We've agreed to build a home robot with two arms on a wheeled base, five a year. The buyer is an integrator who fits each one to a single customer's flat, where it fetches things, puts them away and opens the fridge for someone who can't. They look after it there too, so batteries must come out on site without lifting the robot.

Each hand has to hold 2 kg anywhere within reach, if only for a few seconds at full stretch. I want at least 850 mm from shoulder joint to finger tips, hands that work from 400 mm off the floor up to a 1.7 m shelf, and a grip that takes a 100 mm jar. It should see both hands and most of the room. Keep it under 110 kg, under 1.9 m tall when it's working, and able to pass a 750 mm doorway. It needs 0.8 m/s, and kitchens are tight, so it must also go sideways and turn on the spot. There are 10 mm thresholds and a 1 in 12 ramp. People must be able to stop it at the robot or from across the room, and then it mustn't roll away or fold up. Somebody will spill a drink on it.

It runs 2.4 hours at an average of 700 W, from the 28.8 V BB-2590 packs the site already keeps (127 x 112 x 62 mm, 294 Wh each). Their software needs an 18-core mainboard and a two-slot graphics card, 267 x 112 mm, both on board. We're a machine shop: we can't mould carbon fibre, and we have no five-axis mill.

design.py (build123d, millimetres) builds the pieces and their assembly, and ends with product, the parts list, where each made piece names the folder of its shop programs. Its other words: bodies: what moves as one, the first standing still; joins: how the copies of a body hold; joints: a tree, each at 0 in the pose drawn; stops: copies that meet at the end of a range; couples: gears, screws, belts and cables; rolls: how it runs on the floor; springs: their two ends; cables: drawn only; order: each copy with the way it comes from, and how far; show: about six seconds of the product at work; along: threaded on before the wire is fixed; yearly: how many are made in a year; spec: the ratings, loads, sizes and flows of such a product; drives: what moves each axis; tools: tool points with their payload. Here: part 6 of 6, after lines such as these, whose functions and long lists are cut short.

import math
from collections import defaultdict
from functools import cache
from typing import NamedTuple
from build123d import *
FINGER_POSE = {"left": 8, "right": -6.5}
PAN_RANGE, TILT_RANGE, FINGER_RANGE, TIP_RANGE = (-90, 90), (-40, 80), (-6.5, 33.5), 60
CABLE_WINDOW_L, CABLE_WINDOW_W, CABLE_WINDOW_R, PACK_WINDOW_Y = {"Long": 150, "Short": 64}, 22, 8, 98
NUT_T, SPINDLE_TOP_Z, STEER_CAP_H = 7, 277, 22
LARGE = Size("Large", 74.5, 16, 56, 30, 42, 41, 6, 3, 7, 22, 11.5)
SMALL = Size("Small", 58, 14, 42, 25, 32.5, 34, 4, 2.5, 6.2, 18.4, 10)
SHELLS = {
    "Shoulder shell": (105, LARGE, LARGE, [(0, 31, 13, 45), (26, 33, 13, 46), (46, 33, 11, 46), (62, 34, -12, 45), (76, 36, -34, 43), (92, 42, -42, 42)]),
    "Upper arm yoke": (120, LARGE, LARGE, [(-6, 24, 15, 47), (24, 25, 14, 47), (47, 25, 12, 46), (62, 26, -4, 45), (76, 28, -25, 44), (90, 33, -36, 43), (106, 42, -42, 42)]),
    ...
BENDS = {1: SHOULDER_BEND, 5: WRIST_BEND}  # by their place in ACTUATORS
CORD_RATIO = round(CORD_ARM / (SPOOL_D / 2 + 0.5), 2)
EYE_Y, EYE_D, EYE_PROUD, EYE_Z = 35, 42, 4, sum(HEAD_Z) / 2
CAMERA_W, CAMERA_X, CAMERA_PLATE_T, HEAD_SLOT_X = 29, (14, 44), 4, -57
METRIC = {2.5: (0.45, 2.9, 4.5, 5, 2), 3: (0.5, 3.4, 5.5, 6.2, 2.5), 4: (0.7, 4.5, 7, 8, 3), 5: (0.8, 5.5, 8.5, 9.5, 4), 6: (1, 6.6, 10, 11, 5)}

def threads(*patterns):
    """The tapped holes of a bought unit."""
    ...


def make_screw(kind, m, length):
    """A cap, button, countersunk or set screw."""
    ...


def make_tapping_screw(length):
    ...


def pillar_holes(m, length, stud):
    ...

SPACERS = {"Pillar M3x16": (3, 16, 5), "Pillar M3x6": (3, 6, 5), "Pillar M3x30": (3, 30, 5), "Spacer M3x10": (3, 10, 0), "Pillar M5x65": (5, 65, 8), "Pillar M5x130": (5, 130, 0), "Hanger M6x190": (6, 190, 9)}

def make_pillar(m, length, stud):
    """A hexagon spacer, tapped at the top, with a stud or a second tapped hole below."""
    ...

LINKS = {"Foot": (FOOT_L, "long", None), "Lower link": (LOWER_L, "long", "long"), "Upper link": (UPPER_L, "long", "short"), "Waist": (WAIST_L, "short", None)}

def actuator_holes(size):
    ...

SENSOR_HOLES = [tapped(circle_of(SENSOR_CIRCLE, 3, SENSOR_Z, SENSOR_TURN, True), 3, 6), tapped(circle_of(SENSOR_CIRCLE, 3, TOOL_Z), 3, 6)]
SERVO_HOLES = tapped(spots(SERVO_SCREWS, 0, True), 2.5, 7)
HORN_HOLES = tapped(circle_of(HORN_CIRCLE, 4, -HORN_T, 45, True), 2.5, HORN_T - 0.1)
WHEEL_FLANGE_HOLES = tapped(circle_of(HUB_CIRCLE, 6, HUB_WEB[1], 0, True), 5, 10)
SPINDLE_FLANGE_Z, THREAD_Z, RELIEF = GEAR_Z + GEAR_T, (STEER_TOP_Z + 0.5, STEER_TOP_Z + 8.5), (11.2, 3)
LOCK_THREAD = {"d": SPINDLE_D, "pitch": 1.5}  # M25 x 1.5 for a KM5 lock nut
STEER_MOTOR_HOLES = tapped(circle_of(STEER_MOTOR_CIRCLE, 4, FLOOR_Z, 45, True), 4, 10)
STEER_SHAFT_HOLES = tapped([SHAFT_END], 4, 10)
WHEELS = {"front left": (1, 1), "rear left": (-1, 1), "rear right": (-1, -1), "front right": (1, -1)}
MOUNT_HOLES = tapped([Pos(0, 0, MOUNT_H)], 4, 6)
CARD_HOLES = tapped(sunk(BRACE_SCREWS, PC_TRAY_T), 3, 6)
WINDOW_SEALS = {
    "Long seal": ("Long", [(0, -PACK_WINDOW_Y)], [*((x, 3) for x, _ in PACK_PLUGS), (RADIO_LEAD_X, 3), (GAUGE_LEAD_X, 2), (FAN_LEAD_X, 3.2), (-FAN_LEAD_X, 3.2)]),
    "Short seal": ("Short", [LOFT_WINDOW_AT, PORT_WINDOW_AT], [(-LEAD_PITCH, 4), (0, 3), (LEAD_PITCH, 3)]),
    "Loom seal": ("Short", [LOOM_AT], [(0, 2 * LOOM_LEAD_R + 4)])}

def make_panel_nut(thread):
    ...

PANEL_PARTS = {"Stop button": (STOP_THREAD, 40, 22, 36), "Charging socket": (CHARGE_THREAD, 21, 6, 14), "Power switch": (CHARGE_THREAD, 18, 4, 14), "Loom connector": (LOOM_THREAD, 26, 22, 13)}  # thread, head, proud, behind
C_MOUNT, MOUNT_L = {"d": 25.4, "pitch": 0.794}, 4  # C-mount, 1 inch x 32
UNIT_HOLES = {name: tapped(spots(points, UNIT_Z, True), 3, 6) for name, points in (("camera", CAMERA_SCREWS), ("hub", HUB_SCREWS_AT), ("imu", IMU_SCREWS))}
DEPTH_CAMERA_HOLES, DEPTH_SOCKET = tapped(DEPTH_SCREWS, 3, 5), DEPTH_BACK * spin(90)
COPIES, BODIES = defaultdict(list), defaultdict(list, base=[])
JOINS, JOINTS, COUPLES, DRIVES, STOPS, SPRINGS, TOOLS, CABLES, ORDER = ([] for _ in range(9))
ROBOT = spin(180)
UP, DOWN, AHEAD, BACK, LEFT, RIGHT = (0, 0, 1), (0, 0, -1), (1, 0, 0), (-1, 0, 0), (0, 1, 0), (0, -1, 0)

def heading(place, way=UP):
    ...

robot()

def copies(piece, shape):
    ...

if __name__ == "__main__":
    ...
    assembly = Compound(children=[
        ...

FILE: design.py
        *copies("Panel nut M22", make_panel_nut(22)),  # Panel nut M22
        *copies("Pillar M3x6", make_pillar(*SPACERS["Pillar M3x6"])),  # Pillar M3x6
        *copies("Pillar M3x16", make_pillar(*SPACERS["Pillar M3x16"])),  # Pillar M3x16
        *copies("Pillar M3x30", make_pillar(*SPACERS["Pillar M3x30"])),  # Pillar M3x30
        *copies("Pillar M5x65", make_pillar(*SPACERS["Pillar M5x65"])),  # Pillar M5x65
        *copies("Pillar M5x130", make_pillar(*SPACERS["Pillar M5x130"])),  # Pillar M5x130
        *copies("Set screw M4x6", make_screw("set", 4, 6)),  # Set screw M4x6
        *copies("Spacer M3x10", make_pillar(*SPACERS["Spacer M3x10"])),  # Spacer M3x10
        *copies("Tapping screw 2.9x9.5", make_tapping_screw(9.5)),  # Tapping screw 2.9x9.5
        *copies("Tapping screw 2.9x13", make_tapping_screw(13)),  # Tapping screw 2.9x13
        *copies("Tapping screw 2.9x16", make_tapping_screw(16)),  # Tapping screw 2.9x16
    ])


def made(name, material, finish, **more):
    return {name: {"folder": name.lower().replace(" ", "_"), "material": material, "finish": finish, **more}}


def bought(name, what, finish, material, grams, **more):
    return {name: {"bought": what, "finish": finish, "material": material, "grams": grams, **more}}


def thread(male, z0, z1, d, pitch):
    return {"male": male, "d": d, "pitch": pitch, "from": [0, 0, z0], "to": [0, 0, z1]}


def standard(name):
    """Screws and dowels, by their names."""
    kind, _, size = name.rpartition(" ")
    norm = {"Cap screw": "ISO4762", "Button screw": "ISO7380", "Countersunk screw": "ISO10642", "Set screw": "ISO4026", "Tapping screw": "TAPPING", "Dowel": "ISO2338"}.get(kind)
    return {name: {"bought": f"{norm} {size}", "finish": "steel" if kind == "Dowel" or name.startswith("Countersunk screw M2.5") else "blackened steel"}} if norm else {}


AL, AL_HARD, AL_SHEET, AL_CAST = "aluminium 6061-T6", "aluminium 7075-T6", "aluminium 5052-H32", "aluminium A356"
GLOSS, WHITE, MATT, BRIGHT, NYLON, BLUE = "#17171a paint", "#efefec paint", "#2c2e30 plastic", "aluminium", "#ecebe4 plastic", "#2468b4 paint"
ANODISED = "#1b1b1e anodised"
REDUCER, ROLLER = "strain wave reducer set, size 25, high-torque type, 160:1", "crossed-roller bearing CRBS 808 V UU, 80 x 96 x 8, full complement, sealed"
MOTOR, BRAKE = "frameless brushless motor 69 x 27, 24 V 1.25 N m 7 A, 4 N m peak", "spring-applied brake 24 V 7 W, 1.6 N m"
WHEEL_DRIVE, STEER_DRIVE = "brushless motor 24 V 200 W with encoder, spring-applied brake of 0.12 N m and planetary gearhead 25:1, 11 N m", "brushless motor 24 V 60 W with encoder and planetary gearhead 43:1, 3.3 N m"
BIG_JOINT, SMALL_JOINT = "servo actuator K-75+, 24 V, strain wave 136:1, with slip ring", "servo actuator K-58, 24 V, strain wave 110:1, with slip ring"
SHOULDER_GEAR, WRIST_GEAR = "strain wave reducer set, size 17, short cup, 136:1", "strain wave reducer set, size 11, 110:1"
SHOULDER_MOTOR, WRIST_MOTOR = "frameless brushless motor 50 x 16, 24 V 0.25 N m 3 A, 0.7 N m peak", "frameless brushless motor 38 x 12, 24 V 0.1 N m 2 A, 0.3 N m peak"
SHOULDER_ROLLER, WRIST_ROLLER = "crossed-roller bearing CRBT 505 A, 50 x 61 x 5", "crossed-roller bearing CRBT 305 A, 30 x 41 x 5"
SERVO, SLIP_RING, DEPTH = "bus servo MX-64, 12 V, 200:1", "slip ring, 3 ways of 20 A and 9 of 2 A", "depth camera D415, USB 3, 5 V"
FISHEYE = "C-mount fisheye lens, 146 x 123 degrees"
PIECES = [
    made("Chassis plate", AL, BRIGHT), made("Top plate", AL, BRIGHT), made("Post", AL, BRIGHT), made("Gutter", "foam", "black foam"), *(made(name, "foam", "black foam") for name in WINDOW_SEALS),
    made("Battery tray", AL_SHEET, BRIGHT), made("Battery rail", AL_SHEET, BRIGHT), made("Battery strap", AL, BRIGHT), made("Battery pad", "foam", "black foam"), made("Computer tray", AL_SHEET, BRIGHT),
    made("Front shell", "ABS", "#efefec plastic"), made("Rear shell", "ABS", "#efefec plastic"), made("Front panel", "ABS", "#121314 plastic"), made("Rear panel", "ABS", "#121314 plastic"),
    made("Front liner", "ABS", "#121314 plastic"), made("Rear liner", "ABS", "#121314 plastic"), made("Deck", AL_SHEET, "#2a2a2c paint"), made("Deck filler", AL_SHEET, "#2a2a2c paint"), made("Port box", "PA12", MATT),
    made("Fork leg", AL, BRIGHT), made("Fork crown", AL, BRIGHT), made("Motor guard", AL_SHEET, BRIGHT), made("Wheel hub", AL, BRIGHT), made("Steering housing", AL, BRIGHT), made("Steering cap", "PA12", MATT),
    made("Steering spindle", "alloy steel 42CrMo4", "steel", threads=[thread(True, *THREAD_Z[::-1], **LOCK_THREAD)]), made("Steering gear", "steel C45", "blackened steel"), made("Steering pinion", "steel C45", "blackened steel"),
    made("Drive housing", AL_HARD, ANODISED), made("Output flange", AL_HARD, ANODISED), made("End shield", AL_HARD, BRIGHT), made("Yaw collar", AL_HARD, BRIGHT),
    made("Rotor shaft", "alloy steel 42CrMo4", "steel"), made("Cup retainer", "alloy steel 42CrMo4", "steel"), made("Cable tube", "stainless steel 304", "stainless steel"),
    made("Bearing hub", "alloy steel 42CrMo4", "steel"), made("Inner clamp", "alloy steel 42CrMo4", "steel"), made("Outer clamp", AL_HARD, ANODISED), made("Rotor clamp", AL_HARD, BRIGHT),
    made("Rotor spacer", "steel C45", "steel"), made("Steering spacer", "steel C45", "steel"),
    made("Servo drive", "FR4", "green plastic"), made("Encoder board", "FR4", "green plastic"), made("Power board", "FR4", "green plastic"),
    *(made(link, AL_CAST, GLOSS) for link in LINKS), made("Long cap", "PA12", WHITE), made("Short cap", "PA12", WHITE),
    made("Chest plate", AL, BRIGHT), made("Upright", AL, BRIGHT), made("Neck plate", AL, BRIGHT), made("Shoulder socket", AL, BRIGHT), made("Neck socket", AL, BRIGHT),
    made("Chest front", "PA12", WHITE), made("Chest back", "PA12", WHITE), made("Chest tub", "PA12", GLOSS), made("Back plate", "PA12", MATT),
    *(made(shell, AL_CAST, GLOSS) for shell in SHELLS), made("Large band", "PA12", "#8e9094 plastic", flexible=True), made("Small band", "PA12", "#8e9094 plastic", flexible=True),
    made("Neck band", "PA12", MATT, flexible=True, folder="small_band"), made("Large cuff", AL, ANODISED), made("Small cuff", AL, ANODISED),
    *(made(f"{b.name} {kind}", AL_HARD, BRIGHT) for b in BENDS.values() for kind in ("drive housing", "gear seat", "output ring", "bearing clamp", "output flange")),
    *(made(f"{b.name} rotor shaft", "alloy steel 42CrMo4", "steel") | made(f"{b.name} cable tube", "stainless steel 304", "stainless steel") for b in BENDS.values()),
    made("Wrist ring", AL, BRIGHT), made("Wrist sleeve", "PA12", "#242424 plastic"), made("Sensor adapter", AL, BRIGHT), made("Tool adapter", AL, ANODISED),
    made("Palm", "PA12", NYLON), made("Proximal link", "PA12", NYLON), made("Distal link", "PA12", NYLON), made("Hook", "PA12", MATT), made("Finger pad", "rubber", "grey rubber"),
    made("Servo plate", AL_SHEET, BLUE), made("Palm plate", AL_SHEET, BLUE), made("Spool", AL_HARD, BRIGHT), made("Link pad", "rubber", "grey rubber"),
    made("Head bracket", "PA12", MATT), made("Head shell", "PA12", WHITE), made("Head lid", "PA12", WHITE), made("Depth bracket", "PA12", MATT), made("Camera plate", AL, BRIGHT),

    bought("Ring gear", REDUCER, "steel", "steel", 180), bought("Flexspline", REDUCER, "steel", "steel", 70), bought("Wave generator", REDUCER, "steel", "steel", 160),
    bought("Roller bearing outer", ROLLER, "steel", "steel", 75), bought("Roller bearing inner", ROLLER, "steel", "steel", 50),
    bought("Friction shim", "diamond-coated friction shim for the size 25 cup, 0.2 thick", "steel", "steel", 1), bought("Spring pin", "spring pin ISO 8748 4 x 14, heavy duty", "steel", "spring steel", 1),
    bought("Stator", MOTOR, "copper", "steel", 260), bought("Magnet rotor", MOTOR, "dark grey paint", "steel", 80),
    bought("Brake body", BRAKE, "blackened steel", "steel", 140), bought("Brake disc", BRAKE, "steel", "steel", 35),
    bought("Lead bush", "cable bush 3 x 5 x 6.5", "black rubber", "rubber", 0.2), bought("Output seal", "O-ring 85 x 1.5", "black rubber", "rubber NBR", 0.6), bought("Tube seal", "lip seal 14 x 18 x 3", "black rubber", "rubber NBR", 1),
    bought("Motor encoder ring", "absolute nonius code ring 21 x 35, 32 and 31 pole pairs", "dark grey paint", "steel", 16),
    bought("Output encoder ring", "absolute nonius code ring 14 x 30, 32 and 31 pole pairs", "dark grey paint", "steel", 8),
    bought("Tube bush", "wrapped steel bush with PTFE lining, ISO 3547, 14 x 16 x 10", "steel", "steel", 3.4),
    bought("Wave washer", "wave washer SSB-0146 for bearings of 37, 29.4 x 36.6 x 0.46, free height 3.8, 98 N at a height of 2", "steel", "spring steel", 1.4, flexible=True),
    bought("Supply plug", "XT30PW socket with plug, 15 A, 30 A peak", "yellow plastic", "PA6", 3), bought("Motor plug", "MR30PW socket with plug, 15 A, 30 A peak", "yellow plastic", "PA6", 4),
    bought("Loop plug", "XT30PW-F socket with plug, 15 A, 30 A peak", "yellow plastic", "PA6", 3), bought("Cable tie", "cable tie 1.8 x 70", "black plastic", "PA6", 0.1, flexible=True),
    *({f"{where} bearing {race}": {"bought": f"BEARING {size}"}} for where, size in (("Rotor", 6805), ("Steering", 6005)) for race in ("outer", "inner")),
    bought("Wheel motor", WHEEL_DRIVE, "dark grey paint", "steel", 1330), bought("Wheel flange", WHEEL_DRIVE, "steel", "steel", 230, threads=threads(WHEEL_FLANGE_HOLES)),
    bought("Steering motor", STEER_DRIVE, "dark grey paint", "steel", 720, threads=threads(STEER_MOTOR_HOLES)), bought("Steering shaft", STEER_DRIVE, "steel", "steel", 45, threads=threads(STEER_SHAFT_HOLES)),
    bought("Key", "parallel key 4 x 4 x 14", "steel", "steel", 1.7), bought("End washer", "large washer 4.3 x 15 x 1.2", "steel", "steel", 1.5),
    bought("Tyre", "polyurethane tyre 180 x 40, for bonding", "black rubber", "rubber", 300), bought("Lock nut", "bearing lock nut KM5", "steel", "steel", 28, threads=[thread(False, NUT_T, 0, **LOCK_THREAD)]),
    bought("Slip ring body", SLIP_RING, "black plastic", "PC", 85), bought("Slip ring rotor", SLIP_RING, "brass", "PC", 25),
    bought("Steering encoder ring", "absolute magnetic code ring 20 x 30", "dark grey paint", "steel", 10), bought("Steering read head", "absolute encoder read head 3.3 V, SPI", "green plastic", "PC", 3),
    bought("Battery", "lithium-ion battery pack BB-2590, 28.8 V 294 Wh, with protection and thermistor", "#5b5a44 plastic", "ABS", 1400),
    bought("Mainboard", "computer mainboard with 18-core processor and cooler, 12 V 220 W", "#27402f plastic", "aluminium", 2200),
    bought("Graphics card", "graphics card, two slots, with fans, 12 V 250 W", "dark grey plastic", "aluminium", 1300, threads=threads(CARD_HOLES)),
    bought("Computer converter", "DC converter 28.8 V to 12 V, 600 W, with remote input", BRIGHT, "aluminium", 650), bought("Arm converter", "DC converter 28.8 V to 24 V, 400 W", BRIGHT, "aluminium", 600),
    bought("Network switch", "Ethernet switch, 5 ports, 12 V 4 W", "dark grey paint", "aluminium", 260), bought("Radio", "wireless link with stop receiver, 12 V 8 W", "dark grey paint", "aluminium", 260),
    bought("Shunt regulator", "shunt regulator with brake resistor, clamps at 35 V, 300 W peak", BRIGHT, "aluminium", 200),
    bought("Safety relay", "safety relay 20 to 36 V, two channels, monitored reset, contacts delayed 1.5 s", "yellow plastic", "PC", 230),
    bought("Contactor", "DC contactor 48 V 100 A with mirror contact, coil 18 to 36 V 3 W", "black plastic", "PBT-GF30", 190), bought("Fuse block", "fuse block 32 V 60 A with blade fuses of 25, 25, 5, 2 and 1 A", "black plastic", "PBT-GF30", 90),
    bought("Charger", "six-channel smart charger, 36 V in, 1.6 A a pack, with thermistor and SMBus inputs", BRIGHT, "aluminium", 550),
    *(bought(f"{kind} edge strip", f"edge protection strip for a window of {length} x {CABLE_WINDOW_W}", "black rubber", "rubber", round(length / 22)) for kind, length in CABLE_WINDOW_L.items()),
    bought("Drain tube", "PVC tube 8 x 10", "grey plastic", "PVC", 10),
    bought("Fan", "fan 80 x 25, 12 V 3 W", "black plastic", "PBT-GF30", 85),
    bought("Rubber mount", "rubber mount 15 x 15, M4", "black rubber", "steel", 8, threads=[thread(True, 0, -8, 4, 0.7), *threads(MOUNT_HOLES)]),
    *(bought(name, what, finish, "brass", grams, threads=[thread(True, 0, -PANEL_PARTS[name][3], PANEL_PARTS[name][0], 1)]) for name, what, finish, grams in (
        ("Stop button", "emergency stop button, mushroom 40, two channels, 48 V 1 A", "red plastic", 45), ("Charging socket", "keyed charging socket 36 V 10 A", "black plastic", 20),
        ("Power switch", "key switch, off, on and start, 36 V 2 A", "black plastic", 15),
        ("Loom connector", "keyed circular connector with plug, power and data, 24 V 16 A", "black plastic", 50))),
    *(bought(f"Panel nut M{d}", f"panel nut M{d}x1", "steel", "brass", 5, threads=[thread(False, 4, 0, d, 1)]) for d, *_ in PANEL_PARTS.values()),
    *(bought(f"{size.name} actuator {half}", what, BRIGHT, "aluminium", grams, threads=threads(actuator_holes(size)))
      for size, what, masses in ((LARGE, BIG_JOINT, (380, 190)), (SMALL, SMALL_JOINT, (240, 120))) for half, grams in zip(("case", "output"), masses)),
    bought("Shoulder ring gear", SHOULDER_GEAR, "steel", "steel", 51), bought("Shoulder flexspline", SHOULDER_GEAR, "steel", "steel", 14), bought("Shoulder wave generator", SHOULDER_GEAR, "steel", "steel", 35),
    bought("Wrist ring gear", WRIST_GEAR, "steel", "steel", 23), bought("Wrist flexspline", WRIST_GEAR, "steel", "steel", 7), bought("Wrist wave generator", WRIST_GEAR, "steel", "steel", 20),
    bought("Shoulder stator", SHOULDER_MOTOR, "copper", "steel", 72), bought("Shoulder magnet rotor", SHOULDER_MOTOR, "dark grey paint", "steel", 36),
    bought("Wrist stator", WRIST_MOTOR, "copper", "steel", 38), bought("Wrist magnet rotor", WRIST_MOTOR, "dark grey paint", "steel", 15),
    bought("Shoulder roller bearing outer", SHOULDER_ROLLER, "steel", "steel", 18), bought("Shoulder roller bearing inner", SHOULDER_ROLLER, "steel", "steel", 14),
    bought("Wrist roller bearing outer", WRIST_ROLLER, "steel", "steel", 12), bought("Wrist roller bearing inner", WRIST_ROLLER, "steel", "steel", 9),
    bought("Shoulder driver", "hollow-shaft servo driver 62 mm, 24 V 5 A, 15 A peak, RS-485, with two encoder read heads", "green plastic", "PC", 18),
    bought("Wrist driver", "hollow-shaft servo driver 50 mm, 24 V 3 A, 8 A peak, RS-485, with two encoder read heads", "green plastic", "PC", 12),
    *(bought(f"Arm rotor bearing {race}", "ball bearing 6701-2RS, 12 x 18 x 4", "steel", "steel", grams) for race, grams in (("outer", 2.1), ("inner", 1))),
    bought("Arm motor encoder ring", "absolute magnetic code ring 10 x 17", "dark grey paint", "steel", 2), bought("Arm output encoder ring", "absolute magnetic code ring 6 x 14", "dark grey paint", "steel", 2),
    bought("Arm controller", "arm controller 24 V, Ethernet to RS-485", "dark grey paint", "aluminium", 180), bought("Microphone", "USB microphone 5 V", "black plastic", "ABS", 15),
    bought("Force sensor", "six-axis force and torque sensor 45 mm, 5 V", "stainless steel", "steel", 92, threads=threads(*SENSOR_HOLES)), bought("Wrist interface", "force sensor interface, RS-485, 24 V to 12 V", "green plastic", "PC", 20),
    *(bought(f"Spool bearing {race}", "flanged ball bearing F688-2Z, 8 x 16 x 5", "steel", "steel", grams) for race, grams in (("outer", 3.4), ("inner", 1.1))),
    bought("Servo case", SERVO, "#1d1e22 plastic", "PA6", 120, threads=threads(SERVO_HOLES)), bought("Servo horn", SERVO, BRIGHT, "aluminium", 6, threads=threads(HORN_HOLES)),
    *(bought(name, "torsion spring, wire 0.9, 4.5 coils of 9, fitted with 55 degrees of preload", "steel", "spring steel", 0.7, flexible=True) for name in ("Tip spring", "Knuckle spring left", "Knuckle spring right")),
    bought("Stereo camera", "5-megapixel camera, USB 3, 5 V", "black paint", "aluminium", 55, threads=[*threads(UNIT_HOLES["camera"]), {"male": False, **C_MOUNT, "from": [CAMERA_X[1], 0, EYE_Z], "to": [CAMERA_X[1] - MOUNT_L - 1, 0, EYE_Z]}]),
    bought("Fisheye lens", FISHEYE, "#1a1a20 paint", "aluminium", 45, threads=[thread(True, 0, -MOUNT_L, **C_MOUNT)]), bought("Lens glass", FISHEYE, "clear", "glass", 40),
    bought("Depth camera", DEPTH, BRIGHT, "aluminium", 68, threads=threads(DEPTH_CAMERA_HOLES)), bought("Depth camera window", DEPTH, "#0c0c0e paint", "PC", 4),
    bought("Camera hub", "self-powered USB 3 hub with two uplinks and camera trigger, 12 V in, 5 V 5 A out", "dark grey paint", "aluminium", 65, threads=threads(UNIT_HOLES["hub"])),
    bought("Straight plug", "USB Type-C plug, moulded on its lead", "black plastic", "PVC", 3), bought("Angled plug", "angled USB Type-C plug, moulded on its lead", "black plastic", "PVC", 3),
    bought("Camera plug", "angled USB 3 Micro-B plug, moulded on its lead", "black plastic", "PVC", 3),
    bought("Inertial unit", "inertial sensor 5 V", "orange paint", "aluminium", 15, threads=threads(UNIT_HOLES["imu"])),
    *(bought(name, f"hexagon spacer M{m} x {length}", "brass" if m == 3 else BRIGHT, "brass" if m == 3 else "aluminium", round(length * {3: 0.15, 5: 0.13, 6: 0.37}[m], 1),
             threads=threads(*pillar_holes(m, length, stud)) + [thread(True, 0, -stud, m, METRIC[m][0])] * bool(stud)) for name, (m, length, stud) in SPACERS.items()),
    {"Clinch nut": {"bought": "CLINCH M4"}, "Insert M4": {"bought": "INSERT M4x8"}}, *map(standard, COPIES)]

def move(seconds, roll=None, steer=None, torso=(), left=(), right=(), neck=(), fingers=None):
    joints = {f"{limb} {k}": angle for limb, angles in (("torso", torso), ("left arm", left), ("right arm", right)) for k, angle in enumerate(angles, 1)}
    joints.update(zip(("neck pan", "neck tilt"), neck))
    joints.update({} if roll is None else {"roll": roll})
    joints.update({} if steer is None else {f"{name} steer": -i * j * steer for name, (i, j) in WHEELS.items()})
    joints.update({} if fingers is None else {f"{side} grip": (pose - fingers) * CORD_RATIO for side, pose in FINGER_POSE.items()})
    return {"move": joints, "seconds": seconds}


SHOW = [
    move(1.1, roll=-200, neck=(30, -35), left=(12, 0, 0, 20, 0, 0, 45), fingers=FINGER_RANGE[1]),
    move(1.4, roll=100, torso=(-6, -16, 22, 4, 0), left=(-35, 6, -10, -25, 15, 15, 0), right=(25, -12, 15, 40, -20, 20, 40), neck=(14, 0)),
    move(0.6, fingers=0),
    move(1.6, roll=-100, torso=(20, 29, -53, 20, 25), left=(0, 15, 15, 25, 0, -15, -40), right=(10, -20, 20, 30, 0, 0, 0), neck=(40, -30)),
    move(0.6, steer=45),
    move(1.2, roll=0, steer=0, torso=[0] * 5, left=[0] * 7, right=[0] * 7, neck=(0, 0))]

product = {
    "name": "Two-armed home robot with a folding torso",
    "yearly": 5,
    "pieces": {name: entry for piece in PIECES for name, entry in piece.items()},
    # Screws into metal, the set screws and the lock nuts go in with threadlocker.
    # The controller keeps the links apart and limits the base to 0.7 m/s2. A safety controller, not chosen yet, must keep the centre of mass so far inside the wheels that the robot would stand on 10 degrees: the joints' ranges alone do none of this.
    "bodies": dict(BODIES), "joins": JOINS, "joints": JOINTS, "couples": COUPLES, "drives": DRIVES, "stops": STOPS, "springs": SPRINGS, "tools": TOOLS,
    "rolls": {"along": heading(ROBOT, AHEAD), "wheels": [[f"{name} wheel", f"Tyre-{k}"] for k, name in enumerate(WHEELS, 1)]},
    # Rails
    #   28.8 V, 60 A: six packs, each through its own fuse and diodes on the power board. The charging socket feeds the charger, which has a channel for each pack and reports their gauges to the mainboard.
    #   28.8 V switched, 60 A: from that rail, after a precharge, through two 100 A contactors in series. The shunt regulator takes the braking energy.
    #   12 V, 50 A: computer converter, on the unswitched rail and woken by the power switch. The fuse block parts it: mainboard 25 A, graphics card 25 A, loom 5 A, radio and network switch 2 A, fans 1 A.
    #   24 V, 16 A: arm converter, on the switched rail; through the outer loom to the three controllers in the chest.
    #   5 V, 5 A: the camera hub makes it from the loom's 12 V, for six cameras and the inertial unit. The microphone has a USB lead of its own.
    # Stop
    #   The stop button and the radio's stop contact go to the safety relay on two channels. It has the mainboard halt all axes, and drops both contactors 1.5 s later; the brakes of torso and wheels close when the rail drops.
    #   The rail comes back only when the power switch is turned to start, and only if both mirror contacts show that the contactors have opened.
    #   Wheel motors (17 A peak) and steering motors (8 A peak): two servo drives beside each module, on one cable fused at 25 A. The wheel's three phases, of 2.1 mm2 each, and the cable of its encoder and brake pass the slip ring to the upper drive;
    #   the steering motor, its encoder and the read head go to three sockets of the lower one.
    #   Torso motors (7 A rated, 16 A peak) and brakes: the servo drive on each actuator, which plugs straight onto its encoder board. Two feeds of 2.5 mm2, fused at 30 A, serve drives 1 and 2 and drives 3 to 5.
    #   Each drive has a supply plug and a loop plug, with one feed in each, and a fuse of 1 A before its brake socket.
    #   The fieldbus is two chains from the mainboard: the rear drives, and the front drives and then the torso's. The last outlet of each takes a terminating plug.
    #   Arm and neck actuators: drivers of their own, chained by flat cable and slip rings to a controller; the wrist interface takes 24 V and RS-485 from it for the force sensor and the gripper's servo.
    #   Shoulder and wrist bends (5 and 3.1 A peak in the windings, under 3 A from the rail): a driver behind each motor, which reads both code rings and lies in the same chain; the flat cable twists in the drive's tube.
    "cables": CABLES,
    "order": ORDER,
    "show": SHOW,
    "spec": {"grams": 100000, "volts": 28.8, "watts": 700, "run_hours": 2.4, "size": [None, None, 1700]},
}
